We need a four-axis SCARA robot arm for companies that run their own assembly lines and repair the machines with their own fitters. They move housings and trays of up to 20 kg from a conveyor to a fixture, two shifts a day, indoors and dry. Reach is 1000 mm, vertical stroke 420 mm, and the tool must get down to the level of the table the arm stands on. It should cover 120° either side of straight ahead and come in to 300 mm from its own axis. With 10 kg I want a 4 s cycle: a quarter turn at full reach in 1 s, out and back, up and down at 2 m/s, and half a turn of a 0.4 kg m² load in 0.6 s each way. It also has to press down with 250 N.

The benches have four M14 threads on a 200 mm square, with 8 mm dowel holes midway along two opposite sides. Grippers clamp on a 25 mm h7 spigot and need an 18 mm hole through it. The cell roof is 1200 mm above the table, and two people lift the arm on, so 60 kg at most without cables. The controller cabinet exists: four 200 V amplifiers for motors up to 750 W, 24 V and the stop circuit, one 16 mm power cable and one 12 mm signal cable. Gripper lines run from the arm's rear to near the tool: 15-pin and 9-pin D-sub, Ethernet, two 6 mm and two 8 mm air hoses. Nothing may drop when power goes, a fitter must be able to lower the load by hand, and the arm must know its position after a long shutdown. Cables and the shoulder motor must come out without taking the joints apart.

We'll build 1,500 a year. We're machine builders with our own machine shop and hand assembly. Our mill won't take a piece 700 mm long; longer work goes on the router table.

## Design

**1. What the cycle asks of each axis**

I plan on a second arm of about 18 kg centred 0.74 m from the shoulder, a first arm of 14 kg and a 1.3 kg shaft. These are estimates.

- Shoulder (J1), 10 kg at full reach: 11.3 x 1.0² + about 10 + about 1.6 = 23 kg m². A quarter turn in 1 s needs 4 x 1.57 / 1² = 6.3 rad/s², so 145 N m. Over 2 s of every 4 that is 103 N m rms.
- Elbow (J2), held straight in that swing: about 50 N m.
- Lift (J3), 20 kg: 21.3 x 9.81 = 209 N.
- Roll (J4): 0.4 x 4π / 0.6² = 14 N m, or 14 x √(1.2 / 4) = 7.7 N m rms.

**2. Two arms of 550 and 450 mm**

The split decides how close the tool comes in. Folded to 152°, 600 + 400 reaches in only to 310 mm and misses the 300. With 500 + 500 the nose, 62 mm in radius, would pass 180 mm from the shoulder's axis, where the cable support stands. 550 + 450 gives 261 mm.

**3. Motors on the shoulder and elbow axes**

Each joint is a hat-type strain wave unit with its own crossed roller bearing, and a motor straight on its wave generator.

- J1: 750 W, 2.39 N m x 80 x 0.7 = 134 N m rated, 395 peak. Rotor and wave generator add about 0.0005 x 80² = 3 kg m² to the swing, which makes it 26 x 6.3 = 164 N m, or 116 rms.
- J2: 600 W, 1.91 N m x 50 x 0.7 = 66.85 N m, taken as 66 rated, 127 peak. The reducers set both peaks.

The elbow motor could sit in the base and drive through a belt. That takes 1.65 x 0.55² = 0.5 kg m² off 26, and puts a long belt's stretch into the tool's position. It isn't worth it.

Tilt matters more than torque. The bearings may carry 580 and 258 N m, and at full reach the arms alone take 165 and 33. I cap the lift's pull at 315 N through the controller's payload setting, which gives 480 and 175 N m. A stop on the lift brake with 20 kg gives 536 and 200. The next reducer size is 170 mm across and doesn't fit a 160 mm beam.

**4. The loom goes over the top**

Motors fill both joint axes. A 25 mm loom through the joints would need hollow reducers, with each motor moved aside onto a belt, and a cable change would open the joints. Instead the loom climbs a gooseneck behind the shoulder, enters a conduit on the J1 axis and comes down on the J2 axis. Those ends stay 550 mm apart at every angle, so the loom only twists. The conduit is a half circle of 275 mm radius with its top at 795 + 275 + 19 = 1089 mm.

**5. An elbow stop that protects the gooseneck**

With the elbow at 152.5° the second arm's skirt passes 194.8 mm from J1, and the gooseneck cover's edges lie at √(189² + 31.5²) = 191.6. That leaves 3 mm, so the travel ends on metal: an M10 head, 128 mm from the axis, meets a face milled in the chassis. A soft pad 0.5 mm proud takes a light touch first. The shoulder has a little more room. It ends at 134° on thin polyurethane pads in the top plate, and the metal behind them stops the beam before it reaches the gooseneck.

**6. One shaft that lifts and turns**

A separate lifting screw would need a carriage and a second 420 mm guide in a nose 124 mm wide. A hollow 25 mm shaft with both helical and straight ball tracks needs only two turning nuts. Its length is 420 stroke + 174.5 over the nuts + 24 for two collars + 30 tool end + 4.5 for buffer and washer + 7 clearance = 660 mm.

The lead is 50 mm. Driven 1:1, 20 kg would hang on the motor with 209 x 0.05 / 2π = 1.66 N m, more than the 1.27 N m of a 400 W motor. A belt of 26 to 56 teeth brings it to 0.77 N m and still gives 2.3 m/s at 5950 rpm. The brake holds 1.5 N m. A much stronger one would overload the joint bearings in a stop.

**7. Roll in two belt stages**

A 150 W motor gives 0.48 x 21 x 0.9 = 9 N m, 27 at peak. One stage of 21:1 from 16 teeth needs a 336-tooth wheel, 535 mm across at 5 mm pitch. Two stages, 16 to 96 and 16 to 56, fit under the cover.

The first belt pulls the motor pulley with 176 N, and the motor may carry about 78. Its 40 mm shaft therefore runs in an outboard 608 bearing, hung from the motor's own plate so that both move together when the belt is tensioned. Turning the roll nut alone would also screw the shaft along, so the controller turns J3 with J4.

**8. Supply, brakes and service**

- All four encoders are absolute over many turns without a battery.
- Lift and roll have spring-applied brakes. A button on the arm releases them, and the shorted lift motor lets the load sink.
- On the cabinet's 24 V alone the load would stay hanging in a power cut, so a battery of nine CR123A lithium cells sits inside the rear plate. Both brakes draw 0.65 A, at which a cell gives about 2.6 V. Behind a diode nine leave 22.7 V and eight only 20.1, and the brakes need 21.6. A relay puts the button on the battery when the 24 V is gone, and the battery reaches the brakes only while the button is pressed. The cells are changed every five years.
- The opening behind the base is 138 x 232 mm. The shoulder motor, with its 132 mm flange, is lowered and comes out there with the arm in place.
- Gripper lines end in sockets on the rear plate and on a sloping panel of the arm cover.

**Making 1,500 a year**

- Base, gooseneck, chassis: sand-cast A356, with draft and 1.5 to 3 mm of stock on milled faces.
- Beam: 6063-T6 extrusion, 160 x 92 mm, with an 18 mm web for both reducers. At 716 mm it goes on the router.
- Top plate, nut plate, bearing hanger: milled 6061. Motor flanges and counter housing: turned 6061.
- Nut pulleys and counter wheel: turned from toothed 6061 bar.
- Rear plate, user panel, motor plates, legs, brackets: laser-cut steel, bent where needed, zinc plated.
- Covers, shoulder lid and end caps: moulded ABS, drafted.
- Bought: motors, reducers, screw-spline set, belts, bearings, conduit, sockets, release battery.

**Assembly**

1. Build reducer and motor onto the top plate; lower them into the base.
2. Screw the beam to the J1 reducer, then the chassis with its J2 reducer to the beam.
3. Fit spline nut, countershaft and roll belts. Jack the roll belt taut, then fit and tension the J4 motor.
4. Lower the shaft tip first with screw nut, plate and lift belt; fit the J3 motor.
5. Fit the J2 motor, arm board and conduit support.
6. Fit gooseneck, arm cover, conduit and loom, then the shaft's collars.
7. Close the rear plate and gooseneck. Set J1 and J2 zeros with a 6 mm gauge pin, whose holes lie under the beam's lids, then fit lids and caps.

**Check against the brief**

- Payload 20 kg: missed. The arm carries 20 kg only with the gripper counted in, and even then that is to be checked with the arms weighed and a brake stop in mid-swing, since a centre 0.12 m outside the shaft (44 N m / 371 N) already uses up J1's bearing. The lift then accelerates at only 5 m/s² and doesn't reach full speed. A 20 kg housing plus its gripper is too much. Question to the buyer: may the gripper's weight come off the 20 kg, or must J1's reducer and the beam grow? The model doesn't have the larger ones.
- Reach 1000, stroke 420: met. Tool to table level: met, 26.5 mm below it.
- 120° each side: 132° as drawn. In to 300 mm: 261 as drawn. Both are to be checked again with stops that catch the arm at full speed: 300 mm takes 147° of the elbow's 152°, which leaves its buffer 5°.
- Quarter turn in 1 s: torque met, 116 of 134 N m rms at the shoulder and 50 of 66 N m at the elbow. The 4 s cycle, with the slow start of each lift and motor heat over two shifts, is to be tested.
- 2 m/s with 10 kg: met, 2.3 m/s; 146 mm to reach it and 235 for a brake stop make 381 of the 420 mm stroke.
- Half turn in 0.6 s: met, 14 of 27 N m peak and 7.7 of 9 rms.
- Press 250 N: met, 305 rated.
- Height 1200: met, 1089. Mass 60 kg: met, 51.
- Bench, gripper spigot, amplifiers, cables and gripper lines: met, with four 16 mm holes on a 200 mm square and 8 mm dowel holes midway, a 25 h7 shaft end with an 18 mm bore, motors of 750 W at most, glands for 16 and 12 mm, and a socket at both ends of all seven lines.
- Load held without power: met at rest, brake at 1.94 times the load; 10 kg moving at full speed run on about 235 mm before they stop. Lowering by button: to be tested, on the cabinet's 24 V and on the battery.
- Position after shutdown: met, as the encoders count turns without a battery.
- Cables and shoulder motor out without taking the joints apart: met; the wave generator comes down with the motor, while reducer and arm stay bolted.
- Mill length: met; only the beam needs the router, and the chassis comes next at 586 mm.
- Two shifts a day: life not shown. For reducers, shaft set, belts and the twisting loom it has to be worked out from their makers' ratings at the 4 s cycle before release.

Trade-offs I accept, except the hard stops and the payload check, which stay open:

- The hard stops take drive torque and a slow overrun, not the loaded arm at full speed. That rests on the controller's limits and dynamic braking. Should those fail, the arm could break past them, so both stops must be sized to catch it with 20 kg at full speed; longer buffers may cost some of the swing beyond 120° and 300 mm. The model below doesn't have these stops, and can't be released without them.
- A shoulder pad that has taken the drive's peak is replaced, and the elbow's faces are checked after a hard hit, because scatter of castings and covers may already use about 2.5 of the 3 mm at the gooseneck.
- J1's bearing has 44 N m left in a 20 kg brake stop, and depends on a correct payload setting. The controller therefore raises each load slowly until it hangs free, compares that setting with the lift motor's holding torque, and refuses fast travel up or down if the load is heavier.
- The lift and roll belts encircle the shaft, so changing one means taking out the lift nut with its plate, most simply together with the shaft.

design.py (build123d, millimetres) builds the pieces and their assembly, and ends with product, the parts list, where each made piece names the folder of its shop programs. Its other words: bodies: what moves as one, the first standing still; joins: how the copies of a body hold; joints: a tree, each at 0 in the pose drawn; flexible: thin and springy; loops: pins that close a linkage; couples: gears, screws, belts and cables; cables: drawn only; order: each copy with the way it comes from, and how far; show: about six seconds of the product at work; stands: false if it is held, hung or bolted down; mounted: what a wall, door or bench holds; carries: the load of its use; yearly: how many are made in a year; spec: the ratings, loads, sizes and flows of such a product; drives: what moves each axis; tools: tool points with their payload; unit: two parts of one bought reducer or screw. Part 1 of 4:

FILE: design.py
"""Four-axis SCARA arm: 1000 mm reach, 420 mm stroke, 20 kg payload. The arm points along -x from the shoulder's axis."""

import math
from functools import cache
from types import SimpleNamespace as Sizes

from build123d import *


# Axes
ARM_1, ARM_2 = 550, 450
J1_RANGE, J1_STOP = 132, 134
J2_RANGE, J2_STOP = 152, 152.5  # the stop keeps the folded second arm off the gooseneck at every angle of J1
STROKE, J4_RANGE = 420, 360
BEAM_Z, CHASSIS_Z, TIP_Z = 383, 485, 393.5  # undersides of the two arms, and the raised tool end

# The crossed roller bearings of J1 and J2 may be tilted with 580 and 258 N m. At full reach the two arms alone take 165 and 33, and the lift's pull adds to that.
# The controller holds that pull to LIFT_PULL by the payload that it is set to: 480 and 175 N m, which leaves 100 and 83 for the arms' swing.
# The lift's brake is no stronger than they bear: it stops 20 kg with 7.6 m/s2, at 536 and 200 N m.
LIFT_PULL, QUILL_KG = 315, 1.3
LIFT_ACCELERATION = {kg: round(LIFT_PULL / (kg + QUILL_KG) - 9.81, 1) for kg in (5, 10, 15, 20)}  # m/s2; up to 3 kg the motor's peak is the limit

# Metric screws
PITCH = {3: 0.5, 4: 0.7, 5: 0.8, 6: 1, 8: 1.25, 10: 1.5}
TAP_DRILL = {3: 2.5, 4: 3.3, 5: 4.2, 6: 5, 8: 6.8, 10: 8.5}
CLEAR = {3: 3.4, 4: 4.5, 5: 5.5, 6: 6.6, 8: 9}
CAP_HEAD = {3: 5.5, 4: 7, 5: 8.5, 6: 10, 8: 13, 10: 16}
HEX_KEY = {3: 2.5, 4: 3, 5: 4, 6: 5, 8: 6, 10: 8}
HEX_HEAD = {4: (7, 2.8), 14: (21, 8.8)}
LEAD_IN = 0.5
EDGE_BREAK = 0.3  # chamfer on the cut edges that a hand meets; it is machined but not drawn
PILOT_PLAY = 0.04  # comes off every spigot
REDUCER_PLAY, SEAT_PLAY = 0.02, 0.03  # a reducer's h7 spigots lie so far under size, and their G7 seats so far over
DOWEL_PRESS, DOWEL_SLIP = 0.02, 0.03  # reamed under and over an m6 pin
WASHER = {4: (9, 0.8), 5: (10, 1)}  # captive on their screws
ZERO_PIN, ZERO_DEEP = 6, 8  # a gauge pin through both links of a joint sets its encoder's zero
THIN, SHEET, STRAP, PLATE = 1.5, 3, 4, 5  # steel sheet; bends have a radius of one thickness
STOCK, NECK_STOCK = 3, 1.5  # left on cast faces for milling: base and chassis, gooseneck

# Base
FOOT_FRONT, FOOT_REAR, FOOT_HALF, FOOT_T, FOOT_BEVEL = -120, 143, 115, 20, 10
FOOT_BLEND = [(20, 5), (23, 1.5), (28, 0)]  # (z, flare) where the column meets the foot
FOOT_CROWN, FRONT_CROWN = 2.2, 0.9  # draft of foot and front toward the parting at y = 0
ANCHORS = [(x, y) for x in (-100, 100) for y in (-100, 100)]
ANCHOR_HOLE, ANCHOR_SEAT, ANCHOR_SEAT_Z = 16, 26, 19.5
ANCHOR_D, ANCHOR_L, ANCHOR_GRIP = 14, 45, 25  # the rest of a bolt is screwed into the table, and is left out with it
TABLE_DOWELS, TABLE_DOWEL_D = [(0, -100), (0, 100)], 8
COLUMN_FRONT, COLUMN_CORNER, COLUMN_REAR, COLUMN_TOP = -100, -56, 140, 360
COLUMN_HALF, COLUMN_FLAT = 85, 45
REAR_FACE_Z = 22.5  # the seat of rear plate and gooseneck
COLUMN_WALL, COLUMN_FLOOR, COLUMN_RIM, COLUMN_RIM_Z = 8, 16, 17, 332
HATCH_HALF, HATCH_Z = 69, (30, 262)  # the opening behind the rear plate, wider than the shoulder's motor flange
DUCT_HALF, DUCT_Z = 20, (304, 347)  # the way into the gooseneck
BASE_EARTH, BASE_EARTH_X, EARTH_SEAT = (-60, 38), 118, 12  # a milled seat on a lug inside the hatch
TOP_T, TOP_REAR, TOP_BEVEL, NOTCH_W, NOTCH_DEEP = 19, 139.5, 2.5, 16, 8.5
NICK_X, NICK_W, NICK_L, NICK_DEEP = 5, 2.5, 6, 1.5  # an index nick in each of the top plate's long edges
TOP_SCREWS = [(x, s * y) for x, y in [(-91, 36), (-32, 76), (49, 76), (127, 76)] for s in (-1, 1)]
BASE_THREAD_DEPTH = {8: 17, 6: 12, 5: 10, 4: 10}
TOP_DOWELS, TOP_DOWEL_D, TOP_DOWEL_L = [(8, -76), (8, 76)], 6, 20
STRIKER_R, STOP_X = 126, 94
J1_LIMITS = (0, -10, 10, -30, 30)  # the striker's thread, and spare ones that end the swing so much sooner
PAD_L, PAD_T, PAD_BEVEL, PAD_PLAY, PAD_SQUEEZE = 34, 12, 4.5, 0.2, 1.3  # polyurethane bumpers, squeezed so far at the stop's angle
STOP_PAD_T, STOP_PAD_BEVEL = 4, 3.5  # the shoulder's are thin: the metal behind them ends the swing before the beam reaches the gooseneck
STOP_FACE = round(STRIKER_R * math.sin(math.radians(J1_STOP)) - CAP_HEAD[10] / 2 + PAD_SQUEEZE)

# Rear plate: places are (y, z)
REAR_HALF, REAR_Z = 84, (23, 379)
REAR_SCREWS = [(s * 78, z) for z in (40, 127, 200, 248, 333) for s in (-1, 1)]
POWER_GLAND = Sizes(at=(-30, 150), thread=25, flats=32, high=34, cable=16)
SIGNAL_GLAND = Sizes(at=(28, 181), thread=20, flats=26, high=25, cable=12)
REAR_SOCKETS = {"air 6": [(-45, 70), (-20, 70)], "air 8": [(-45, 46), (-20, 46)], "15": (12, 70), "9": (12, 46), "net": (49, 58)}  # places across the plate
POWER_PLUG_AT, POWER_PLUG_SPAN, POWER_PLUG_PITCH = (-30, 215), 44, 7
HUB_BOARD_AT, NECK_EARTH, NECK_EARTH_T = (30, 230), (9, 298), 8
BATTERY_AT, BATTERY_SPAN, BATTERY_SIZE = (36, 121), 64, (54, 72, 40)  # three by three cells between two screws
EARTH_RELIEF, EARTH_RELIEF_DEEP = 7, 2.5  # in the base, under the tip of the gooseneck's earth screw
REAR_EARTHS = [(-23, 114), (-23, 96), (-37, 96), (-37, 114)]  # a thread each for the supply, second arm, base and gooseneck

# Gooseneck: outlines are (x, z, corner radius)
NECK_TOP, NECK_FLANGE_T, NECK_FLANGE_X, NECK_FLANGE_HALF = 638, 13, (-35, 38), 34
NECK_BELLY = [(-45, 566, 0), (12, 566, 40), (138, 508, 38), (138, 376, 0)]
NECK_FLANK = [(-45, 631, 0), (37, 631, 40), (187, 549, 55), (187, 376, 0)]
NECK_CHIN = [(-28, 632, 0), (-28, 588, 6), (-3, 563, 0)]
BELLY_PAD_X, BELLY_PAD = 51, [(0, 21, 2), (6, 20.5, 1.7), (8, 20, -0.5)]  # (y, half length, height)
NECK_BELLY_HALF, NECK_HALF, NECK_FOOT_HALF = 13, 32, 44
NECK_BACK_X, NECK_KNEE_Z, NECK_KNEE_R, NECK_SLOPE = 186, 547, 54, 29
NECK_FLARE_Z, NECK_HATCH_Z, NECK_HATCH_LEAN = (355, 396), 333.5, 40
NECK_LIP_Z, NECK_LIP_T, NECK_FACE_Z = 274, 6, 381
NECK_WALL, NECK_FOOT_WALL = 4.5, 11
NECK_SCREWS = [(s * 27, z) for z in (281, 343) for s in (-1, 1)]
NECK_COVER_T, NECK_COVER_START, NECK_COVER_END = 3, 30, 336.5

# Conduit
CONDUIT_D, CONDUIT_ROOT, CONDUIT_BORE, CONDUIT_RIB, CONDUIT_SPRING = 38, 34.5, 31, 5, 795
FITTING_THREAD, FITTING_PITCH, FITTING_BORE, FITTING_D, FITTING_H, FITTING_SEAT = 36, 1.5, 29, 58, 48, 20
FITTING_FLATS, FITTING_NECK, FITTING_FOOT, FITTING_BAND = 54, 51, 6, (14, 22)  # eight spanner flats on the foot, and on a band of the swivel

# First arm
BEAM_X, BEAM_H, BEAM_EDGE = (-631, 85), 92, 3
BEAM_HALF = 80
BEAM_CREASE, BEAM_LEAN = 52, 2
BEAM_WALL, BEAM_ROOM_HALF, BEAM_WEB, BEAM_RIDGE, BEAM_GUSSET = 6, 72.5, (38, 56), 14, 10
BEAM_GRIP = 12  # of the web, between a reducer and its screws' heads
ELBOW_STOP_R, ELBOW_STOP_SEAT, ELBOW_STOP_SINK = 128, 18, 2
CAP_DEEP, CAP_WALL, CAP_SEAT, CAP_THREAD = 10, 2.5, 3.5, 10
CAP_SCREWS = [(s * 71.5, z) for z in (7, 85) for s in (-1, 1)]
LID_L, LID_W, LID_T, LID_DOME, LID_DOME_D = 162, 148, 3, 4, 136
LID_SCREWS = [(x, y) for x in (-72, 72) for y in (-66, 66)]
ELBOW_LID_D, ELBOW_LID_SINK, ELBOW_LID_THREAD = 138, 3.2, 7.5
ELBOW_LID_SCREWS = [(x, y) for x in (-57, 57) for y in (-27, 27)]

# Servo motors, with the usual flanges of the 80, 60 and 40 frames; a shaft's flat is (start, length). The J4 motor has the long shaft, its end ground to f6
M1 = Sizes(watts=750, frame=80, pilot=70, circle=90, screw=6, ear=8, shaft=19, reach=40, flat=(4, 36), tap=6, body=92, brake=0, encoder=26, grams=2500)
M2 = Sizes(watts=600, frame=60, pilot=50, circle=70, screw=5, ear=7, shaft=14, reach=30, flat=(4, 26), tap=5, body=92, brake=0, encoder=24, grams=1650)
M3 = Sizes(watts=400, frame=60, pilot=50, circle=70, screw=5, ear=7, shaft=14, reach=30, flat=(4, 26), tap=5, body=70, brake=38, holds=1.5, encoder=24, grams=1800)
M4 = Sizes(watts=150, frame=40, pilot=30, circle=46, screw=4, ear=5, shaft=8, reach=40, flat=(9, 8), tap=0, body=60, brake=28, holds=0.5, encoder=20, grams=800)

# Hat-type strain wave units of sizes 32 and 25, and their seats
J1 = Sizes(size=32, ratio=80, motor=M1, spline_d=110, ring_d=142, length=42, teeth=14, cam_d=80, hub_d=34, spline_circle=100, ring_circle=132, screw=5,
           wall=23, hole=82, sink_d=9.5, sink=6, flange_d=132, flange_t=15, flange_circle=119, flange_screw=6, flange_screw_l=25, motor_thread=9.5, boss_d=122, mouth=149, access=143, zero=(-62, -58))
J2 = Sizes(size=25, ratio=50, motor=M2, spline_d=85, ring_d=110, length=34, teeth=11, cam_d=61, hub_d=28, spline_circle=77, ring_circle=102, screw=4,
           wall=18, hole=63, sink_d=7.5, sink=5, flange_d=100, flange_t=13, flange_circle=89, flange_screw=5, flange_screw_l=25, motor_thread=8.5, boss_d=98, mouth=117, access=114, zero=(-50, 40))
SPLINE_SCREWS, RING_SCREWS, FLANGE_TURN = 16, 12, 33.75
PILOT_H, SPIGOT_H, HUB_L, SET_SCREW_Z, SHAFT_FLAT = 3, 4, 22, -8, 0.8
CORD, GLAND_DEEP, GLAND_WIDE = 1.5, 1.2, 2.1  # O-rings and their grooves

# Second arm: x from the elbow's axis, z from the chassis's underside; an inset is measured in from the plan
TAIL_R, NOSE_R, FLANK_R = 85, 62, 1800
COVER_WALL, COVER_BLEND = 3, 1.5  # inside corners are rounded with half the wall
SKIRT = [(2, 0), (85, 3), (90, 8.5), (270, 18.3)]  # (z, inset)
ROOF_Z, ROOF_ARC = 263, [(-520, 114), (-364, 183), (-115, 263)]
SHOULDER = [(-512, 21, 15), (-500, 26, 17), (-485, 31, 20), (-462, 30, 22), (-430, 23, 19), (-390, 16, 16), (-340, 12, 15), (-250, 10, 15), (0, 10, 15), (45, 9, 11), (85, 5, 4)]  # (x, drop, reach)
TURRET = [(29.5, 122), (25.5, 163), (24, 164.5, COVER_BLEND), (23.5, 180)]  # (radius, z)
TURRET_BORE = 43  # passes the stop collar
PANEL_FRONT, PANEL_SLOPE, PANEL_HALF = (-353, 207), 11.5, 40
PANEL_WINDOW, PANEL_X, PANEL_W = (10, 114, 62), (4, 124), 72
PANEL_SCREWS = [(x, s * y) for x, y in [(10, 31.5), (119, 27)] for s in (-1, 1)]
PANEL_SOCKETS = {"air 6": [(50, -21), (70, -21)], "air 8": [(82, 19), (103, 19)], "15": (19, 0), "9": (36, 8), "net": (56, 11), "button": (98, -15), "earth": (106, 1)}
FRONT_RECESS, REAR_RECESS, RECESS_R, RECESS_Z, RECESS_T = (-395, 55.5), (34, 59.5), 6.5, 91, 4
LAMP_X, LAMP_THREAD, LAMP_D = -53, 22, 27
ROOF_SCREWS = [(x, s * 20) for x in (-69, 40) for s in (-1, 1)]
TAIL_SCREW_Z, COVER_HOLE = 96, 5  # the front screws locate the cover; the others have play
NOSE_COVER_R, NOSE_COVER_TAIL, NOSE_COVER_HALF, NOSE_COVER_WALL = 41, 139, 37, 2
NOSE_COVER_Z, NOSE_COVER_STEPS, NOSE_COVER_BORE = (-16, -28, -44), (36, 29.5), 42
NOSE_BLEND = NOSE_COVER_WALL / 2  # of its inside corners
NOSE_SCREWS = [(x, s * y) for x, y in [(0, 45.5), (119, 42)] for s in (-1, 1)]

# Chassis
BOSS_R, KEEL_Z, KEEL_RAMP = 70, -8, [(-260, 0), (-256, -2), (-243, -2), (-222, -8)]
ELBOW_STOP_FACE, ELBOW_STOP_H = round(ELBOW_STOP_R * math.sin(math.radians(J2_STOP)) - CAP_HEAD[10] / 2, 1), 7  # milled in the keel's flanks for the stop bolt's head
KEEL_HALF = round(ELBOW_STOP_FACE + STOCK)
ELBOW_PAD_X, ELBOW_PAD_H, ELBOW_PAD_PROUD = round(ELBOW_STOP_R * math.cos(math.radians(J2_STOP))), 3, 0.5  # a bumper under each face meets the head first
FIN_X, FIN_PITCH, FINS, FIN_GAP, FIN_DEEP = -217, 8.25, 9, 4, 6
PARTING_Z, FLOOR_Z, SEAT_Z, LOW_DECK_Z, DECK_Z = 2, 7, 10, 42.5, 77
CHASSIS_INSET, CHASSIS_WALL, CAST_DRAFT, CAST_FILLET, POST_D, RIB_T = 5.5, 4.3, 2, 3, 13, 5
NUT_PLATE_T, NUT_PLATE_R, NUT_PLATE_EDGE = 10, 48, [(-397, 60), (-312, 67)]
NUT_PLATE_SCREWS = [(x, s * y) for x, y in [(-411, 51), (-330, 58.5)] for s in (-1, 1)]
BELT_WAY_HALF, BELT_WAY_Z = 45, 58  # the nut plate's front posts are milled back beside the lift belt
BELT_WAY_X = [NUT_PLATE_SCREWS[0][0] + s * POST_D for s in (-1, 1)]
NUT_PLATE_DOWELS, NUT_DOWEL_D, NUT_DOWEL_L = [(-372, -54), (-372, 54)], 5, 16
LEG_X, LEG_Y, LEG_FOOT, LEG_HEAD = (-70, 10), 50, 75, 26
LEG_SCREW_X, LEG_FOOT_Y, LEG_HEAD_Y, LEG_FOOT_HOLE = (-56, -4), 67, 35, 6
TAB_SCREW_X, COVER_TAB_W, EARTH_Y = 60, 14, 30

# Rubber-lined clamps at both ends of the loom's twisting length
CLAMP_D, CLAMP_LINER, CLAMP_T, CLAMP_W, CLAMP_HOLE, DRIVER_HOLE = 24, 2, 1, 9, 20, 12
CLAMP_R = CLAMP_D / 2 + CLAMP_LINER + CLAMP_T
RISER_X, NECK_CLAMP_Z, ARM_CLAMP_Z, CLAMP_PILLAR = 167, 363, 240.5, 35

# Screw-spline set 25 x 50, with two starts
SHAFT_D, SHAFT_BORE, SHAFT_L, LEAD, STARTS, TOOL_END = 25, 18, 660, 50, 2, 30
COLLAR_D, COLLAR_H, COLLAR_SLIT, COLLAR_SCREW_R, COLLAR_SEAT = 39.5, 12, 1.5, 16.2, 4
SNAP_WIRE, SNAP_SINK, SNAP_RECESS = 2, 4, 27.2  # DIN 7993 ring in a groove of the shaft, shut in by the upper collar
BUFFER_T, BUFFER_BORE = 3, 25.4
SLIP_BORE, SLIP_D, SLIP_T = 26, 44, 1.5  # ISO 6525 thrust washer, on which the buffer lands without locking the nut
NUT_PILOT, NUT_FLANGE, NUT_FLANGE_T, NUT_CIRCLE, NUT_BODY, SPLINE_NUT_END = 66, 86, 7, 75, 50, 37
PULLEY_CIRCLE, PULLEY_SPIGOT, PULLEY_SPIGOT_H, PULLEY_BORE, PULLEY_RECESS, PULLEY_WEB, PULLEY_RIM = 38, 30, 2.5, 26, 70, 8, 2.5
SPLINE_NUT_Z, SCREW_NUT_Z = (-45.5, 30), (72.5, 129)  # their outer ends stop the collars

# Belt drives. An HTD groove has a round root, flanks that flare outward, and rounded tips.
HTD_5M = Sizes(pitch=5, back=1.17, land=0.57, groove=3.2, deep=2.15, flare=8, tip=0.48, tooth=3.05, high=2.06, root=0.43)
HTD_3M = Sizes(pitch=3, back=0.8, land=0.38, groove=1.9, deep=1.3, flare=12, tip=0.3, tooth=1.78, high=1.22, root=0.25)
LIFT_BELT = Sizes(form=HTD_5M, teeth=165, wide=9, driven=56, driver=26, z=67, face=11, flange=1.5, hub=28, hub_z=(7, 18), grub=5, grub_l=6, grub_z=11)
ROLL_BELT = Sizes(form=HTD_5M, teeth=80, wide=25, driven=56, driver=16, z=45, face=27, flange=1)
MOTOR_BELT = Sizes(form=HTD_3M, teeth=128, wide=12, driven=96, driver=16, z=23, face=13.6, flange=1.2, hub=18, hub_z=(-15.5, -8), grub=4, grub_l=5, grub_z=-11.5)
HUB_WEB = 3  # closes the bore of the lift motor's pulley, and seats on the shaft's end
TAKE_UP = 4  # length of the slots that tension a belt
LIFT_PLATE = Sizes(motor=M3, z=DECK_Z, front=36, tab=44, half=76, screws=(24, 67))
ROLL_PLATE = Sizes(motor=M4, z=LOW_DECK_Z, front=34, tab=34, half=54, screws=(15, 45))
TAB_W, TAB_H, DRAW_Z, DRAW_GAP, BRACKET_FOOT, BRACKET_HOLE = 16, 28, 20, 5, 22, 14

# Outboard bearing of the J4 motor. The belt, at 95 N a strand, pulls the pulley with 176 N. A 608 on the shaft's end takes 105 of them, for 100,000 hours
# at top speed, and leaves 90 to the motor's front bearing: as much as 58 N would at 20 from the flange, where the motor may carry 78
OUTBOARD_D, OUTBOARD_W, OUTBOARD_RING, OUTBOARD_BOND, OUTBOARD_FLOAT = 22, 7, 12.5, 0.02, 0.3  # the inner ring slides onto the shaft and is bonded; the outer floats in its H7 seat
SHIM_D, SHIM_T = 14, 0.5  # DIN 988, between inner ring and pulley
HANGER_H, HANGER_HALF, HANGER_LIP, HANGER_ROOM = 36.5, 14, 19, 1  # the bearing's hanger, under the motor's plate
HANGER_LEG = [(-14, 9), (-26, HANGER_HALF), (-ROLL_PLATE.front, HANGER_HALF, 3)]  # stands inside the belt's loop
HANGER_SCREWS, HANGER_HOLE, HANGER_THREAD = [(-26.5, -6.5), (-26.5, 6.5)], 5, 10  # the holes' play lets the bearing centre the hanger

# Countershaft. Its two 7202 B stand back to back, so that their load centres lie 39 apart, the upper 17 under the roll belt's middle:
# at J4's peak it carries 720 N, for 30,000 hours at top speed.
BEARING_BORE, BEARING_D, BEARING_W, BEARING_RING = 15, 35, 11, 22.5
BEARING_Z, HOUSING_Z, HOUSING_D, HOUSING_FLANGE, HOUSING_FLATS = (-6, 12), (-9.5, 1, 24.5), 41, 68, 44
HOUSING_LIP, HOUSING_SLOT = 30, 5
HOUSING_SCREWS = [(x, y) for x in (-10, 10) for y in (-27, 27)]
JACK_Y, JACK_Z, JACK_L, JACK_THREAD, LUG_T, LUG_W = 21, -4, 50, 12, 8, 11  # two screws push the housing away from lugs of the chassis
CLIP_GROOVE, CLIP_SLOT, CLIP_T = 37, 1.6, 1.5  # DIN 472 for a bore of 35
WHEEL_Z, WHEEL_BORE, WHEEL_CIRCLE, WHEEL_ROOM = (16, 30), 43, 51, 100
WHEEL_RECESS, WHEEL_RECESS_Z = 62, 27.5  # clears the heads of its screws
DISC_D, DISC_Z = 58, (25.5, 28.5)  # the shaft's flange, which centres the wheel and is screwed to it
PINION_BORE, BOND_GAP, KEY_W, KEY_L, KEY_Z, KEY_SINK, KEYWAY = 12, 0.03, 4, 16, 50, 2.5, 7.8  # DIN 6885 key

# Boards
BOARD_L, BOARD_W, BOARD_T, BOARD_LIFT = 64, 52, 1.6, 10
ARM_BOARD_X = -360
ARM_BOARD_PLUGS = {"loom": (9, -21), "lift brake": (-8, -21), "roll brake": (-17, -21), "lamp": (16, 21), "button": (6, 21)}
HUB_BOARD_PLUGS = {"J1": (-16.5, -20), "J2": (-5.5, -20), "J3": (5.5, -20), "J4": (16.5, -20), "arm": (15, -2), "encoders in": (-12, 10), "control in": (15, 10), "battery": (-19, -2)}
BOARD_HOLES = [(x, y) for x in (-27, 27) for y in (-21, 21)]

# Panel parts
D_SUB = {15: Sizes(flange=39.2, span=33.3, shell=25.3, back=27.5), 9: Sizes(flange=30.8, span=25, shell=17, back=19.2)}  # IEC 60807 shells A and E
D_SUB_BACK, D_SUB_FLANGE_T, JACK_POST_H = 10.7, 1, 5
NET_SPAN, NET_BODY = 27, (16, 15)  # RJ45 panel coupler
AIR = {6: Sizes(thread=12, flats=14, high=11.5), 8: Sizes(thread=14, flats=17, high=13.5)}
BUTTON_THREAD = 12
AIR_TAIL, SOCKET_TAIL, NET_TAIL, LAMP_TAIL, BUTTON_TAIL = 18, 10, 20, 24, 18  # how far they reach behind their panel
TAG_T, TAG_L = 0.8, 16  # ring terminal of the earth wire


def tan(angle):
    return math.tan(math.radians(angle))


def polar(r, angle):
    return r * math.cos(math.radians(angle)), r * math.sin(math.radians(angle))


def bolt_circle(d, count, start=0.0):
    return [polar(d / 2, start + 360 * k / count) for k in range(count)]


def between(rows, at, column=1):
    """A table's value at a place in its first column."""
    a, b = next(((a, b) for a, b in zip(rows, rows[1:]) if at <= b[0]), rows[-2:])
    return a[column] + (b[column] - a[column]) * (at - a[0]) / (b[0] - a[0])


def pitch_r(form, teeth):
    return teeth * form.pitch / math.tau


def tip_d(form, teeth):
    return round(2 * (pitch_r(form, teeth) - form.land), 2)


def centres(belt):
    """The distance at which a belt is taut."""
    r1, r2, length = pitch_r(belt.form, belt.driven), pitch_r(belt.form, belt.driver), belt.teeth * belt.form.pitch
    span = length / 2
    for _ in range(30):
        lean = math.asin((r1 - r2) / span)
        span = (length - math.pi * (r1 + r2) - 2 * lean * (r1 - r2)) / (2 * math.cos(lean))
    return span


ELBOW_SEAT = CHASSIS_Z + PARTING_Z - J2.wall - J2.length - BEAM_Z
COUNTER_X = -ARM_2 + centres(ROLL_BELT)
ROLL_PLATE.x = COUNTER_X + centres(MOTOR_BELT)
LIFT_PLATE.x = -ARM_2 + centres(LIFT_BELT)
FLANK_X = ((FLANK_R - NOSE_R) ** 2 - (FLANK_R - TAIL_R) ** 2 - ARM_2**2) / (2 * ARM_2)  # where the second arm is widest
FLANK_Y = math.sqrt((FLANK_R - TAIL_R) ** 2 - FLANK_X**2)
FRONT_RECESSES, REAR_RECESSES = [[(x, -y), (x, y)] for x, y in (FRONT_RECESS, REAR_RECESS)]
STRIKERS = [polar(STRIKER_R, 180 + angle) for angle in J1_LIMITS]
PANEL = Pos(PANEL_FRONT[0], 0, PANEL_FRONT[1]) * Rot(0, -PANEL_SLOPE, 0)  # top face of the cover's console
NECK_BACK = Pos(NECK_BACK_X, 0, NECK_KNEE_Z) * Rot(0, NECK_SLOPE, 0)  # sloping back of the gooseneck
NECK_SPINE = Pos(NECK_BACK_X, 0, 0) * Location(Plane.YZ)  # its upright back
NECK_HATCH = Pos(NECK_BACK_X, 0, NECK_HATCH_Z) * Rot(0, 90 + NECK_HATCH_LEAN, 0)  # its underside at the foot
NECK_RIM_Y = NECK_FOOT_HALF - NECK_FOOT_WALL / 2
NECK_COVER_SCREWS = [at for s in (-1, 1) for at in (NECK_BACK * Pos(-172.5, s * 26), NECK_SPINE * Pos(s * NECK_RIM_Y, 352))]
NECK_CLAMP = Pos(RISER_X - CLAMP_R, CLAMP_HOLE, NECK_CLAMP_Z) * Location(Plane.YZ)
NECK_HATCH_SCREWS = [(x, s * NECK_RIM_Y) for x in (8, 45) for s in (-1, 1)]


# Features that several pieces share

UP, DOWN = (Align.CENTER, Align.CENTER, Align.MIN), (Align.CENTER, Align.CENTER, Align.MAX)
FLIP = Rot(180, 0, 0)


def on(face, points, z=0.0):
    """Places on a face, which look the way that it does."""
    return [face * Pos(x, y, z) for x, y in points]


def above(points, z=0.0):
    return on(Pos(), points, z)


def below(points, z=0.0):
    return [at * FLIP for at in above(points, z)]


def rod(d, z0, z1, mode=Mode.ADD):
    with Locations((0, 0, (z0 + z1) / 2)):
        Cylinder(d / 2, abs(z1 - z0), mode=mode)


def bore(d, z0, z1):
    rod(d, z0, z1, Mode.SUBTRACT)


def drilled(places, d, deep):
    with Locations(*places):
        Cylinder(d / 2, deep, align=DOWN, mode=Mode.SUBTRACT)


def drill_depth(size, deep):
    return deep + 2.5 * PITCH[size]


def tapped(places, size, deep):
    """Blind threads, with the tap drill's run-out under them."""
    drilled(places, TAP_DRILL[size], drill_depth(size, deep))
    drilled(places, size, deep)


def lead_in(places, d):
    with Locations(*[at * Pos(0, 0, -LEAD_IN) for at in places]):
        Cone(d / 2, d / 2 + LEAD_IN, LEAD_IN, align=UP, mode=Mode.SUBTRACT)


def outline(corners, plane=Plane.XY):
    """A sketch through corners (u, v) or (u, v, radius)."""
    area = sum(a[0] * b[1] - a[1] * b[0] for a, b in zip(corners, [*corners[1:], corners[0]]))
    with BuildSketch(plane) as sketch:
        Polygon(*[c[:2] for c in (corners if area > 0 else corners[::-1])], align=None)
        for u, v, *radius in corners:
            if any(radius):
                fillet(sketch.vertices().sort_by_distance((u, v, 0))[0], radius[0])
    return sketch.sketch


def both_sides(half):
    """Corners of a whole outline from those on one side of the u axis."""
    return [*half, *[(u, -v, *radius) for u, v, *radius in reversed(half) if v]]


def oblong(u0, u1, v0, v1, radius=0.0):
    return [(u0, v0, radius), (u1, v0, radius), (u1, v1, radius), (u0, v1, radius)]


def level(z):
    return Plane.XY.offset(z)


def side(y):
    return Plane.XZ.offset(-y)


def across(x):
    return Plane.YZ.offset(x)


def turned(profile, mode=Mode.ADD):
    """Revolves corners (diameter, z) about z."""
    revolve(outline([(d / 2, z, *radius) for d, z, *radius in profile], Plane.XZ), Axis.Z, mode=mode)


def hexagon(flats, z):
    return outline(bolt_circle(flats / math.cos(math.pi / 6), 6), level(z))


def mirrored_loft(rows, mode=Mode.ADD):
    """A body that is parted at y = 0, through rows (y, corners) on one side."""
    loft([outline(corners, side(y)) for y, corners in [*[(-y, c) for y, c in rows[:0:-1]], *rows]], ruled=True, mode=mode)


def sharp_edges(body, hollow):
    """The edges at which a body's faces meet at an angle: its inside corners if hollow, or else its outside ones."""
    solid, sides = body.solid(), {}
    for face in solid.faces():
        for edge in face.edges():
            sides.setdefault(edge, []).append(face.normal_at(edge @ 0.5))
    kinks = {edge: pair[0] - pair[-1] for edge, pair in sides.items() if pair[0].get_angle(pair[-1]) > 15}
    return ShapeList(edge for edge, way in kinks.items() if solid.is_inside(edge @ 0.5 + way.normalized() * 0.1) == hollow)


def seal_bores(joint):
    """The O-rings that keep a reducer's grease in: under the circular spline, on the flexspline, round the motor flange's spigot and on the motor's face."""
    return {"spline": joint.hole + 3, "output": joint.spline_d + 6, "flange": joint.hole, "motor": joint.motor.pilot + 3}


def seal_groove(inside, z):
    turned(oblong(inside, inside + 2 * GLAND_WIDE, z, z + GLAND_DEEP), Mode.SUBTRACT)


def reducer_seat(joint, face):
    """Pilot, screw holes and motor bore for a circular spline that sits on this face."""
    back = face * Pos(0, 0, -joint.wall)
    drilled([face * Pos(0, 0, PILOT_H)], joint.spline_d + SEAT_PLAY, PILOT_H)
    lead_in([face * Pos(0, 0, PILOT_H)], joint.spline_d + SEAT_PLAY)
    drilled([face], joint.hole, joint.wall)
    drilled([back * FLIP], joint.hole + 2 * GLAND_WIDE, GLAND_DEEP)
    screws = [back * at for at in below(bolt_circle(joint.spline_circle, SPLINE_SCREWS))]
    drilled(screws, CLEAR[joint.screw], joint.wall)
    drilled(screws, joint.sink_d, joint.sink)
    tapped([back * at for at in below(bolt_circle(joint.flange_circle, 4, FLANGE_TURN))], joint.flange_screw, joint.flange_t)


def zero_hole(place, deep):
    """A reamed hole for the gauge pin, with the drill's run-out under it."""
    drilled([place], ZERO_PIN, deep)
    drilled([place], ZERO_PIN - 0.2, deep + 1)
    lead_in([place], ZERO_PIN)


def pad_places(x, face, z):
    """The middles of two bumpers' faces, which look outward along y."""
    return [Pos(x, s * face, z) * Rot(0, 0, 90 - 90 * s) for s in (-1, 1)]


def pad_notch(place, deep, stock=0, radius=PAD_BEVEL):
    half = (PAD_L + PAD_PLAY) / 2
    return outline(oblong(-half, half, -deep, PAD_T / 2 + stock, radius), Plane(place))


def earth_seat(place, stock):
    """A bright face for a ring terminal, milled out along the way that the terminal points."""
    with BuildSketch(Plane(place)) as seat:
        SlotCenterPoint((TAG_L / 2, 0), (0, 0), EARTH_SEAT)
    extrude(seat.sketch, stock + 1, mode=Mode.SUBTRACT)


# Base

REAR = Location(across(COLUMN_REAR))
BASE_TAG = REAR * Pos(*BASE_EARTH, BASE_EARTH_X - COLUMN_REAR) * Rot(0, 0, 90)
NECK_TAG = REAR * Pos(*NECK_EARTH, NECK_EARTH_T) * Rot(0, 0, 180)
TABLE_DOWEL_TOPS = [Pos(x, y, FOOT_T + FOOT_CROWN * (1 - abs(y) / FOOT_HALF)) for x, y in TABLE_DOWELS]
SHOULDER_PADS, ELBOW_PADS = pad_places(STOP_X, STOP_FACE, 0), pad_places(ELBOW_PAD_X, ELBOW_STOP_FACE + ELBOW_PAD_PROUD, KEEL_Z)


def column_corners(inset=0.0, radius=0.0):
    slant = inset * tan(22.5)
    return both_sides([(COLUMN_FRONT + inset, COLUMN_FLAT - slant, radius), (COLUMN_CORNER + slant, COLUMN_HALF - inset, radius), (COLUMN_REAR - inset, COLUMN_HALF - inset, radius)])


def foot_corners():
    front = FOOT_FRONT - 1
    return both_sides([(front, 0), (front + FOOT_CROWN, FOOT_HALF - FOOT_BEVEL), (front + FOOT_CROWN + FOOT_BEVEL, FOOT_HALF), (FOOT_REAR, FOOT_HALF, 4), (FOOT_REAR + FOOT_CROWN, 0)])


def column_section(z, flare):
    half = [(COLUMN_FRONT - FRONT_CROWN - flare, 0), (COLUMN_FRONT - flare, COLUMN_FLAT + 0.45 * flare), (COLUMN_CORNER - 0.395 * flare, COLUMN_HALF + flare), (COLUMN_REAR + STOCK, COLUMN_HALF + flare)]
    return outline(both_sides(half), level(z))


@cache
def base_body():
    """The base as cast, before its core is taken out: parted at y = 0, with stock on the faces that are machined."""
    crown = FOOT_CROWN
    with BuildPart() as body:
        extrude(outline([(-FOOT_HALF, -STOCK), (0, -STOCK - crown), (FOOT_HALF, -STOCK), (FOOT_HALF, FOOT_T), (0, FOOT_T + crown), (-FOOT_HALF, FOOT_T)], Plane.YZ), 200, both=True)
        extrude(outline(foot_corners()), 400, both=True, mode=Mode.INTERSECT)
        loft([column_section(z, flare) for z, flare in [*FOOT_BLEND, (COLUMN_TOP + 10, 0)]], ruled=True)
        extrude(outline([(-FOOT_HALF, COLUMN_TOP + STOCK), (0, COLUMN_TOP + STOCK + crown), (FOOT_HALF, COLUMN_TOP + STOCK), (FOOT_HALF, 400), (-FOOT_HALF, 400)], Plane.YZ), 200, both=True, mode=Mode.SUBTRACT)
    return body.part


@cache
def base_room():
    """What the base's core leaves free."""
    walls = [(COLUMN_FLOOR, COLUMN_WALL + 5), (COLUMN_FLOOR + 5, COLUMN_WALL), (COLUMN_RIM_Z - 25, COLUMN_WALL), (COLUMN_RIM_Z, COLUMN_RIM), (COLUMN_TOP + 10, COLUMN_RIM)]
    with BuildPart() as room:
        loft([outline(column_corners(inset, 12), level(z)) for z, inset in walls], ruled=True)
        for half, (z0, z1) in ((HATCH_HALF, HATCH_Z), (DUCT_HALF, DUCT_Z)):
            extrude(outline(oblong(-half, half, z0, z1, 8), across(COLUMN_REAR - 25)), 35)
        extrude(outline(oblong(-COLUMN_HALF, BASE_EARTH[0] + 9, 0, BASE_EARTH[1] + 9, 3), across(BASE_EARTH_X + STOCK)), -18, mode=Mode.SUBTRACT)  # the earth's lug
    return room.part


def make_base():
    with BuildPart() as base:
        add(base_body())
        add(base_room(), mode=Mode.SUBTRACT)
        split(bisect_by=Plane.XY, keep=Keep.TOP)
        split(bisect_by=level(COLUMN_TOP), keep=Keep.BOTTOM)
        extrude(outline(oblong(-FOOT_HALF, FOOT_HALF, REAR_FACE_Z, 400), across(COLUMN_REAR)), 10, mode=Mode.SUBTRACT)
        drilled(above(ANCHORS, ANCHOR_SEAT_Z + 5), ANCHOR_SEAT, 5)
        drilled(above(ANCHORS, FOOT_T), ANCHOR_HOLE, FOOT_T)
        drilled(below(TABLE_DOWELS), TABLE_DOWEL_D, FOOT_T + 2)
        lead_in(below(TABLE_DOWELS), TABLE_DOWEL_D)
        tapped(above(TOP_SCREWS, COLUMN_TOP), 8, BASE_THREAD_DEPTH[8])
        drilled(above(TOP_DOWELS, COLUMN_TOP), TOP_DOWEL_D - DOWEL_PRESS, TOP_DOWEL_L / 2)
        drilled(above(TOP_DOWELS, COLUMN_TOP), TOP_DOWEL_D - 0.2, TOP_DOWEL_L / 2 + 1)
        lead_in(above(TOP_DOWELS, COLUMN_TOP), TOP_DOWEL_D - DOWEL_PRESS)
        earth_seat(BASE_TAG, STOCK)
        tapped([BASE_TAG], 5, BASE_THREAD_DEPTH[5])
        tapped(on(REAR, REAR_SCREWS), 4, BASE_THREAD_DEPTH[4])
        tapped(on(REAR, NECK_SCREWS[2:]), 6, BASE_THREAD_DEPTH[6])
        drilled(on(REAR, NECK_SCREWS[:2]), 6, COLUMN_WALL)
        drilled(on(REAR, [NECK_EARTH]), EARTH_RELIEF, EARTH_RELIEF_DEEP)
    return base.part


def top_plate_corners():
    return both_sides([(COLUMN_FRONT, COLUMN_FLAT), (COLUMN_CORNER, COLUMN_HALF), (TOP_REAR - TOP_BEVEL, COLUMN_HALF), (TOP_REAR, COLUMN_HALF - TOP_BEVEL)])


def notch_way(x, y):
    """The side toward which a screw's notch in the top plate is open, in degrees."""
    return math.copysign(90 if x > COLUMN_CORNER else 155, y)


def make_top_plate():
    with BuildPart() as plate:
        extrude(outline(top_plate_corners()), TOP_T)
        for place in SHOULDER_PADS:
            extrude(pad_notch(place, STOP_PAD_T, radius=STOP_PAD_BEVEL), TOP_T, mode=Mode.SUBTRACT)
        zero_hole(Pos(*J1.zero, TOP_T), ZERO_DEEP)
        rod(J1.boss_d, TOP_T, J1.wall + PILOT_H)
        reducer_seat(J1, Pos(0, 0, J1.wall))
        with BuildSketch(level(TOP_T)):
            with Locations(*[Pos(x, y) * Rot(0, 0, notch_way(x, y)) * Pos(10, 0) for x, y in TOP_SCREWS]):
                SlotCenterToCenter(20, NOTCH_W)
        extrude(amount=-NOTCH_DEEP, mode=Mode.SUBTRACT)
        with BuildSketch(level(TOP_T)), Locations((NICK_X, -COLUMN_HALF), (NICK_X, COLUMN_HALF)):
            SlotCenterToCenter(2 * NICK_L, NICK_W, rotation=90)
        extrude(amount=-NICK_DEEP, mode=Mode.SUBTRACT)
        drilled(below(TOP_SCREWS), CLEAR[8], TOP_T)
        drilled(below(TOP_DOWELS), TOP_DOWEL_D + DOWEL_SLIP, TOP_T)
        lead_in(below(TOP_DOWELS), TOP_DOWEL_D + DOWEL_SLIP)
    return plate.part


def pad_corners(thick, bevel):
    return [(x, y) for y, x in both_sides([(0, PAD_L / 2), (bevel - thick, PAD_L / 2), (-thick, PAD_L / 2 - bevel)])]


def bumper(thick, bevel, high):
    with BuildPart() as pad:
        extrude(outline(pad_corners(thick, bevel)), high)
    return pad.part


def make_stop_pad():
    return bumper(STOP_PAD_T, STOP_PAD_BEVEL, TOP_T)


def make_elbow_pad():
    return bumper(PAD_T, PAD_BEVEL, ELBOW_PAD_H)


def socket_cutouts(sockets, turn):
    """Openings for the user lines, in the sketch of a panel."""
    for tube, fitting in AIR.items():
        with Locations(*sockets[f"air {tube}"]):
            Circle(fitting.thread / 2 + 0.2, mode=Mode.SUBTRACT)
    for pins, size in D_SUB.items():
        with Locations(Pos(*sockets[str(pins)]) * Rot(0, 0, turn)):
            RectangleRounded(size.back + 0.6, D_SUB_BACK + 0.6, 1, mode=Mode.SUBTRACT)
    with Locations(Pos(*sockets["net"]) * Rot(0, 0, turn)):
        RectangleRounded(*[v + 0.6 for v in NET_BODY], 1, mode=Mode.SUBTRACT)
        with GridLocations(NET_SPAN, 0, 2, 1):
            Circle(CLEAR[3] / 2, mode=Mode.SUBTRACT)


def jack_posts(sockets, turn):
    """The threads that hold the D-subs, on a panel's outer face."""
    return [at for pins, size in D_SUB.items() for at in on(Pos(*sockets[str(pins)]) * Rot(0, 0, turn + 90), bolt_circle(size.span, 2, 90), SHEET)]


def rear_plate_outline():
    gap, (z0, z1) = NECK_FOOT_HALF + 1.5, REAR_Z
    half = [(z0, REAR_HALF, 2), (z1, REAR_HALF, 2), (z1, gap, 2), (NECK_LIP_Z - 3, gap, 2)]
    with BuildSketch() as sketch:
        add(outline([(y, z, r) for z, y, r in both_sides(half)]))
        socket_cutouts(REAR_SOCKETS, 0)
        for gland in (POWER_GLAND, SIGNAL_GLAND):
            with Locations(gland.at):
                Circle(gland.thread / 2 + 0.2, mode=Mode.SUBTRACT)
        with Locations(*REAR_SCREWS):
            Circle(CLEAR[4] / 2, mode=Mode.SUBTRACT)
        with Locations(BATTERY_AT), GridLocations(0, BATTERY_SPAN, 1, 2):
            Circle(CLEAR[3] / 2, mode=Mode.SUBTRACT)
        with Locations(POWER_PLUG_AT), GridLocations(POWER_PLUG_SPAN, 0, 2, 1):
            Circle(CLEAR[3] / 2, mode=Mode.SUBTRACT)
        with Locations(HUB_BOARD_AT), Locations(*BOARD_HOLES):
            Circle(CLEAR[3] / 2, mode=Mode.SUBTRACT)
    return sketch.sketch


def make_rear_plate():
    with BuildPart() as plate:
        extrude(rear_plate_outline(), SHEET)
        drilled(jack_posts(REAR_SOCKETS, 0), 3, SHEET)
        drilled(above(REAR_EARTHS, SHEET), 5, SHEET)
    return plate.part


# Gooseneck


def neck_trough(wall):
    """The V of the gooseneck, from its narrow belly out past its back."""
    def row(rail, shift):
        corners = [(x + shift * a, z + shift * b, r and r + shift * c) for (x, z, r), (a, b, c) in zip(rail, [(0, 1, 0), (0.22, 1, -1), (1, 0.64, 1), (1, 0, 0)])]
        return [*corners, (230, rail[-1][1]), (230, 680), (rail[0][0], 680)]

    flank = 0.75 * wall
    with BuildPart() as trough:
        mirrored_loft([(0, row(NECK_BELLY, wall - 0.4)), (NECK_BELLY_HALF - flank, row(NECK_BELLY, wall)), (NECK_HALF - flank, row(NECK_FLANK, wall))])
        chin = lambda shift: [*[(x + shift, z + 0.4 * shift, r) for x, z, r in NECK_CHIN], (shift - 3, 550), (-60, 550), (-60, 700), (240, 700), (240, NECK_CHIN[0][1] + 0.4 * shift)]
        mirrored_loft([(0, chin(wall)), (40, chin(wall + 1.2))], Mode.SUBTRACT)
    return trough.part


def neck_back_corners():
    """The gooseneck's open back, from the flange down to the lip: covers close it."""
    lip = COLUMN_REAR + NECK_LIP_T
    return [(0, NECK_KNEE_Z + NECK_BACK_X * tan(NECK_SLOPE)), (NECK_BACK_X, NECK_KNEE_Z, NECK_KNEE_R), (NECK_BACK_X, NECK_HATCH_Z),
            (lip, NECK_HATCH_Z - (NECK_BACK_X - lip) / tan(NECK_HATCH_LEAN)), (lip, 250)]


def neck_foot(x, front_half, back_half, z, crown=0.0):
    return outline(both_sides([*([(x - crown, 0)] if crown else []), (x, front_half), (NECK_BACK_X + 6, back_half)]), level(z))

@cache
def gooseneck_body():
    """The gooseneck as cast, before its core is taken out."""
    (x0, x1), half, face = NECK_FLANGE_X, NECK_FOOT_HALF, COLUMN_REAR - NECK_STOCK
    flange = lambda d: [(x0 + d, NECK_TOP - NECK_FLANGE_T + 2 + d), (x1 - d, NECK_TOP - NECK_FLANGE_T - 3 + d), (x1 - d, NECK_TOP + NECK_STOCK + 1 - d), (x0 + d, NECK_TOP + NECK_STOCK + 1 - d)]
    with BuildPart() as pad:
        mirrored_loft([(y, oblong(-long, long, -high, 2)) for y, long, high in BELLY_PAD])
    with BuildPart() as body:
        mirrored_loft([(0, flange(0)), (NECK_FLANGE_HALF, flange(1))])
        chamfer([e for e in body.edges() if e.center().X < x0 + 2 and abs(e.center().Y) > NECK_FLANGE_HALF - 1], 6)
        add(neck_trough(0))
        fall = math.degrees(math.atan2(NECK_BELLY[1][1] - NECK_BELLY[2][1], NECK_BELLY[2][0] - NECK_BELLY[1][0]))
        with Locations(Pos(BELLY_PAD_X, 0, between(NECK_BELLY, BELLY_PAD_X)) * Rot(0, fall, 0)):
            add(pad.part)
        loft([neck_foot(face, half, half, NECK_LIP_Z - 3, 1), neck_foot(face, half, half, NECK_FLARE_Z[0], 1), neck_foot(face, NECK_BELLY_HALF - 1, NECK_HALF - 1, NECK_FLARE_Z[1], 1)], ruled=True)
        extrude(outline([(-50, NECK_LIP_Z), (0, NECK_LIP_Z - 1.3), (50, NECK_LIP_Z), (50, 250), (-50, 250)], Plane.YZ), 250, mode=Mode.SUBTRACT)
        extrude(outline([*neck_back_corners(), (260, 250), (260, 700), (0, 700)], Plane.XZ), 60, both=True, mode=Mode.SUBTRACT)
    return body.part


@cache
def gooseneck_room():
    """The loom's way through the gooseneck"""
    half, wall = NECK_FOOT_HALF - NECK_FOOT_WALL, COLUMN_REAR + NECK_LIP_T
    with BuildPart() as room:
        add(neck_trough(NECK_WALL))
        split(bisect_by=level(NECK_TOP - NECK_FLANGE_T), keep=Keep.BOTTOM)
        extrude(outline(oblong(NECK_FLANGE_X[1], 70, NECK_TOP - NECK_FLANGE_T - 2, NECK_TOP), Plane.XZ), NECK_HALF - 10, both=True)
        with Locations(*[at * Pos(5, math.copysign(5, at.position.Y), -6) for at in NECK_COVER_SCREWS[::2]]):  # metal round the cover's screws
            Box(24, 22, 20, mode=Mode.SUBTRACT)
        loft([neck_foot(wall, half, half, NECK_LIP_Z + 10), neck_foot(wall, half, half, NECK_FLARE_Z[0] + 2), neck_foot(wall, 8, 24, NECK_FLARE_Z[1] - 4)], ruled=True)
        extrude(outline(oblong(-DUCT_HALF, DUCT_HALF, *DUCT_Z, 8), across(wall + 2)), -16)
        drilled([NECK_CLAMP], 10, 8)  # leaves the boss of the loom's clamp
        extrude(outline(oblong(-TAG_L / 2, NECK_EARTH[0] + 9, NECK_LIP_Z, DUCT_Z[0] - 1, 3), across(COLUMN_REAR)), NECK_EARTH_T + NECK_STOCK, mode=Mode.SUBTRACT)  # the earth's pad
    return room.part


NECK_THREADS, NECK_THREAD_DEEP = [*NECK_COVER_SCREWS, *on(NECK_HATCH, NECK_HATCH_SCREWS), NECK_CLAMP], 8


def make_gooseneck():
    with BuildPart() as neck:
        add(gooseneck_body())
        add(gooseneck_room(), mode=Mode.SUBTRACT)
        split(bisect_by=level(NECK_TOP), keep=Keep.BOTTOM)
        extrude(outline(oblong(-60, 60, 250, NECK_FACE_Z), across(COLUMN_REAR)), -10, mode=Mode.SUBTRACT)
        drilled(above([(0, 0)], NECK_TOP), FITTING_THREAD, NECK_FLANGE_T + 1)
        drilled(on(REAR, NECK_SCREWS, NECK_LIP_T), CLEAR[6], NECK_LIP_T)
        earth_seat(NECK_TAG, NECK_STOCK)
        drilled([NECK_TAG], 5, NECK_EARTH_T)
        tapped(NECK_THREADS, 4, NECK_THREAD_DEEP)
    return neck.part


@cache
def neck_cover_body(wall):
    """The gooseneck's cover, filled in toward the front; with its wall, what lies in front of it."""
    out = NECK_COVER_T - wall
    x, knee = NECK_BACK_X + out, NECK_KNEE_Z + out * tan(45 - NECK_SLOPE / 2)
    with BuildPart() as body:
        extrude(outline([(0, knee + x * tan(NECK_SLOPE)), (x, knee, NECK_KNEE_R + out), (x, 300), (0, 300)], Plane.XZ), 80, both=True)
        for face, (u0, u1), ramps in ((NECK_BACK, (-153.5, -80.5), (12, 6)), (NECK_SPINE * Rot(0, 0, 90), (378, 446), (7, 7))):  # raised pads
            less = 0.35 * wall
            with BuildPart() as pad:
                loft([outline(oblong(u0 - ramps[0] / 5 + less, u1 + ramps[1] / 5 - less, less - 21, 21 - less, 4), Plane(face).offset(out - 1)),
                      outline(oblong(u0 + ramps[0] + less, u1 - ramps[1] - less, less - 14, 14 - less, 3), Plane(face).offset(out + 5))])
                if wall:
                    fillet(pad.faces().sort_by(face.z_axis)[-1].edges(), NECK_COVER_T / 2)
        if not wall:
            fillet(sharp_edges(body, hollow=True), NECK_COVER_T / 2)
    return body.part


def neck_cover_rim():
    """The cover's outline, seen from behind, with draft."""
    def rim(x, less):
        half = [(NECK_COVER_END + less, NECK_FOOT_HALF - less, 3), (NECK_FLARE_Z[0], NECK_FOOT_HALF - less, 20), (NECK_FLARE_Z[1] - 3, NECK_HALF - 0.5 - less, 20), (NECK_TOP - 3.5 - less, NECK_HALF - 0.5 - less, 1)]
        return outline([(y, z, r) for z, y, r in both_sides(half)], across(x))

    with BuildPart() as body:
        loft([rim(10, -2), rim(NECK_BACK_X + 20, 0.2)])
        extrude(outline(oblong(0, NECK_COVER_START, 300, 700), Plane.XZ), 80, both=True, mode=Mode.SUBTRACT)
    return body.part


def make_gooseneck_cover():
    with BuildPart() as cover:
        add(neck_cover_body(0))
        add(neck_cover_rim(), mode=Mode.INTERSECT)
        add(neck_cover_body(NECK_COVER_T), mode=Mode.SUBTRACT)
        drilled([at * Pos(0, 0, NECK_COVER_T) for at in NECK_COVER_SCREWS], CLEAR[4], NECK_COVER_T)
    return cover.part


def make_gooseneck_hatch():
    with BuildPart() as hatch:
        extrude(outline(oblong(1, 58, 0.5 - NECK_FOOT_HALF, NECK_FOOT_HALF - 0.5, 2)), THIN)
        drilled(below(NECK_HATCH_SCREWS), CLEAR[4], THIN)
    return hatch.part


def make_conduit():
    """Corrugated conduit from the shoulder's axis over to the elbow's."""
    radius, start, end = ARM_1 / 2, NECK_TOP + FITTING_SEAT, CHASSIS_Z + ROOF_Z - COVER_WALL + FITTING_SEAT
    rise, bow = CONDUIT_SPRING - start, math.pi * radius
    length = rise + bow + CONDUIT_SPRING - end

    def ring(s, d):
        turn = min(max(s - rise, 0), bow) / radius
        place = Pos(-radius, 0, CONDUIT_SPRING) * Rot(0, -math.degrees(turn), 0) * Pos(radius, 0, s - rise - turn * radius)
        return Wire.make_circle(d / 2, Plane(place))

    steps = 2 * round(length / CONDUIT_RIB)
    ribs = [ring(length * k / steps, CONDUIT_D if k % 2 else CONDUIT_ROOT) for k in range(steps + 1)]
    with BuildLine(Plane.XZ) as path:
        Line((0, start), (0, CONDUIT_SPRING))
        CenterArc((-radius, CONDUIT_SPRING), radius, 0, 180)
        Line((-ARM_1, CONDUIT_SPRING), (-ARM_1, end))
    mouths = [ring(s, CONDUIT_BORE) for s in (0, length)]
    skins = [*Shell.make_loft(ribs, ruled=True).faces(), *Shell.sweep(mouths[0], path.wire()).faces(), Face(ribs[0], mouths[:1]), Face(ribs[-1], mouths[1:])]
    with BuildPart() as conduit:
        add(Solid(Shell(skins)))
    return conduit.part


def spanner_flats(z0, z1):
    with Locations((0, 0, z0)), PolarLocations(FITTING_FLATS / 2 + 2, 8):
        Box(4, FITTING_D / 2, z1 - z0, align=UP, mode=Mode.SUBTRACT)


def make_conduit_fitting():
    with BuildPart() as fitting:
        turned([(0, -12), (FITTING_THREAD - 2, -12), (FITTING_THREAD, -11), (FITTING_THREAD, 0), (FITTING_D, 0), (FITTING_D, FITTING_FOOT), (FITTING_NECK, FITTING_FOOT),
                (FITTING_NECK, 9), (40, 9), (40, 13), (45, 13), (45, 17), (0, 17)])
        spanner_flats(0, FITTING_FOOT)
        bore(FITTING_BORE, -12, 17)
    return fitting.part


def make_conduit_swivel():
    """The fitting's turning half: its claw snaps into the conduit's second groove."""
    claw, socket, (low, high) = FITTING_SEAT + 2 * CONDUIT_RIB, CONDUIT_D + 0.2, FITTING_BAND
    with BuildPart() as swivel:
        turned([(40.1, 9), (FITTING_NECK, 9), (FITTING_NECK, low), (FITTING_D, low), (FITTING_D, 41), (49, FITTING_H), (socket + 2, FITTING_H), (socket, FITTING_H - 1), (socket, claw + 1.5),
                (CONDUIT_ROOT + 1, claw), (socket, claw - 1), (socket, FITTING_SEAT), (FITTING_BORE, FITTING_SEAT), (FITTING_BORE, 17.1), (45.1, 17.1), (45.1, 12.9), (40.1, 12.9)])
        spanner_flats(low, high)
        with Locations((0, 0, high + 1)), PolarLocations(FITTING_D / 2 + 2, 16):
            Cylinder(3.5, FITTING_H, align=UP, mode=Mode.SUBTRACT)
    return swivel.part


# First arm


def beam_corners(inset=0.0):
    """The beam's outside as (y, z)."""
    y, top, edge = BEAM_HALF - inset, BEAM_H - inset, BEAM_EDGE
    half = [(inset, y - edge), (inset + edge, y), (BEAM_CREASE, y), (top - edge, y - BEAM_LEAN), (top, y - BEAM_LEAN - edge)]
    return [(y, z) for z, y in both_sides(half)]


def beam_cells():
    """The two hollows of the extrusion, with ridges for the stop bolts and gussets for the caps' screws"""
    y, low, high, gusset = BEAM_ROOM_HALF, BEAM_WALL, BEAM_H - BEAM_WALL, BEAM_GUSSET
    lower = [(BEAM_RIDGE, 31, 3), (low, 35, 3), (low, 48, 3), (BEAM_RIDGE, 52, 3), (BEAM_RIDGE, y, 3), (BEAM_WEB[0], y, 1)]
    upper = [(BEAM_WEB[1], y, 1), (high - gusset, y, 3), (high, y - gusset, 3), (high, 13, 3), (BEAM_H - BEAM_RIDGE, 9, 3)]
    return [[(y, z, r) for z, y, r in both_sides(cell)] for cell in (lower, upper)]


CAP_THREADS = [*on(Location(across(BEAM_X[1])), CAP_SCREWS), *[at * FLIP for at in on(Location(across(BEAM_X[0])), CAP_SCREWS)]]
BEAM_ZEROS = [Pos(*J1.zero) * FLIP, Pos(-ARM_1, 0, BEAM_H) * Pos(*J2.zero)]


def make_beam():
    shoulder, elbow = Pos(0, 0), Pos(-ARM_1, 0)
    with BuildPart() as beam:
        with BuildSketch(across(BEAM_X[0])):
            add(outline(beam_corners()))
            for cell in beam_cells():
                add(outline(cell), mode=Mode.SUBTRACT)
        extrude(amount=BEAM_X[1] - BEAM_X[0])
        with Locations(shoulder):
            bore(J1.mouth, 0, BEAM_WEB[0])
            bore(J1.ring_d + SEAT_PLAY, BEAM_WEB[0], J1.length)
            bore(J1.access, BEAM_WEB[1] + 10, BEAM_H)
        with Locations(elbow):
            bore(J2.mouth, BEAM_WEB[1] + 10, BEAM_H)
            bore(J2.ring_d + SEAT_PLAY, ELBOW_SEAT, BEAM_WEB[1])
            bore(J2.access, 0, BEAM_WEB[0] - 10)
            bore(ELBOW_LID_D + 1, 0, ELBOW_LID_SINK)
        lead_in(below([(0, 0)], BEAM_WEB[0]), J1.ring_d + SEAT_PLAY)
        lead_in(above([(-ARM_1, 0)], BEAM_WEB[1]), J2.ring_d + SEAT_PLAY)
        for joint, axis in ((J1, shoulder), (J2, elbow)):
            drilled(on(axis, bolt_circle(joint.ring_circle, RING_SCREWS, 15), BEAM_WEB[1]), CLEAR[joint.screw], BEAM_WEB[1] - BEAM_WEB[0])
        drilled(below(bolt_circle(J1.ring_circle, RING_SCREWS, 15), J1.length + BEAM_GRIP), J1.sink_d, J1.sink)  # spot faces
        drilled([elbow * at for at in above(bolt_circle(J2.ring_circle, RING_SCREWS, 15), ELBOW_SEAT - BEAM_GRIP)], J2.sink_d, J2.sink)
        for place in BEAM_ZEROS:  # the gauge pins go in under the two lids
            zero_hole(place, BEAM_WEB[1])
            drilled([place * Pos(0, 0, -BEAM_H) * FLIP], CLEAR[ZERO_PIN], BEAM_RIDGE)
        drilled([*below(STRIKERS), *on(elbow, [(ELBOW_STOP_R, 0)], BEAM_H)], 10, BEAM_RIDGE)
        drilled(on(elbow, [(ELBOW_STOP_R, 0)], BEAM_H), ELBOW_STOP_SEAT, ELBOW_STOP_SINK)
        drilled(above(LID_SCREWS, BEAM_H), 4, BEAM_RIDGE)
        tapped([elbow * at for at in below(ELBOW_LID_SCREWS, ELBOW_LID_SINK)], 3, ELBOW_LID_THREAD)
        tapped(CAP_THREADS, 4, CAP_THREAD)
    return beam.part


@cache
def end_cap_body(wall):
    """The end cap as a solid; with its wall, the room in it."""
    deep, bevel = CAP_DEEP - wall, 2 - 0.45 * wall
    with BuildPart() as body:
        loft([outline([(*c, 2) for c in beam_corners(wall + inset)], level(z)) for z, inset in ((0, 0), (deep - bevel, 0.3), (deep, bevel + 0.3))], ruled=True)
        for y, z in CAP_SCREWS:  # a notch in each corner for the screw's head
            way_y, way_z = math.copysign(1, y), math.copysign(1, z - BEAM_H / 2)
            notch = lambda r: [(y - way_y * r, z - way_z * r, r - 0.5), (y + way_y * 15, z - way_z * r), (y + way_y * 15, z + way_z * 15), (y - way_y * r, z + way_z * 15)]
            loft([outline(notch(4.6 + wall), level(-1 if wall else CAP_SEAT)), outline(notch(5 + wall), level(CAP_DEEP + 1))], mode=Mode.SUBTRACT)
    return body.part
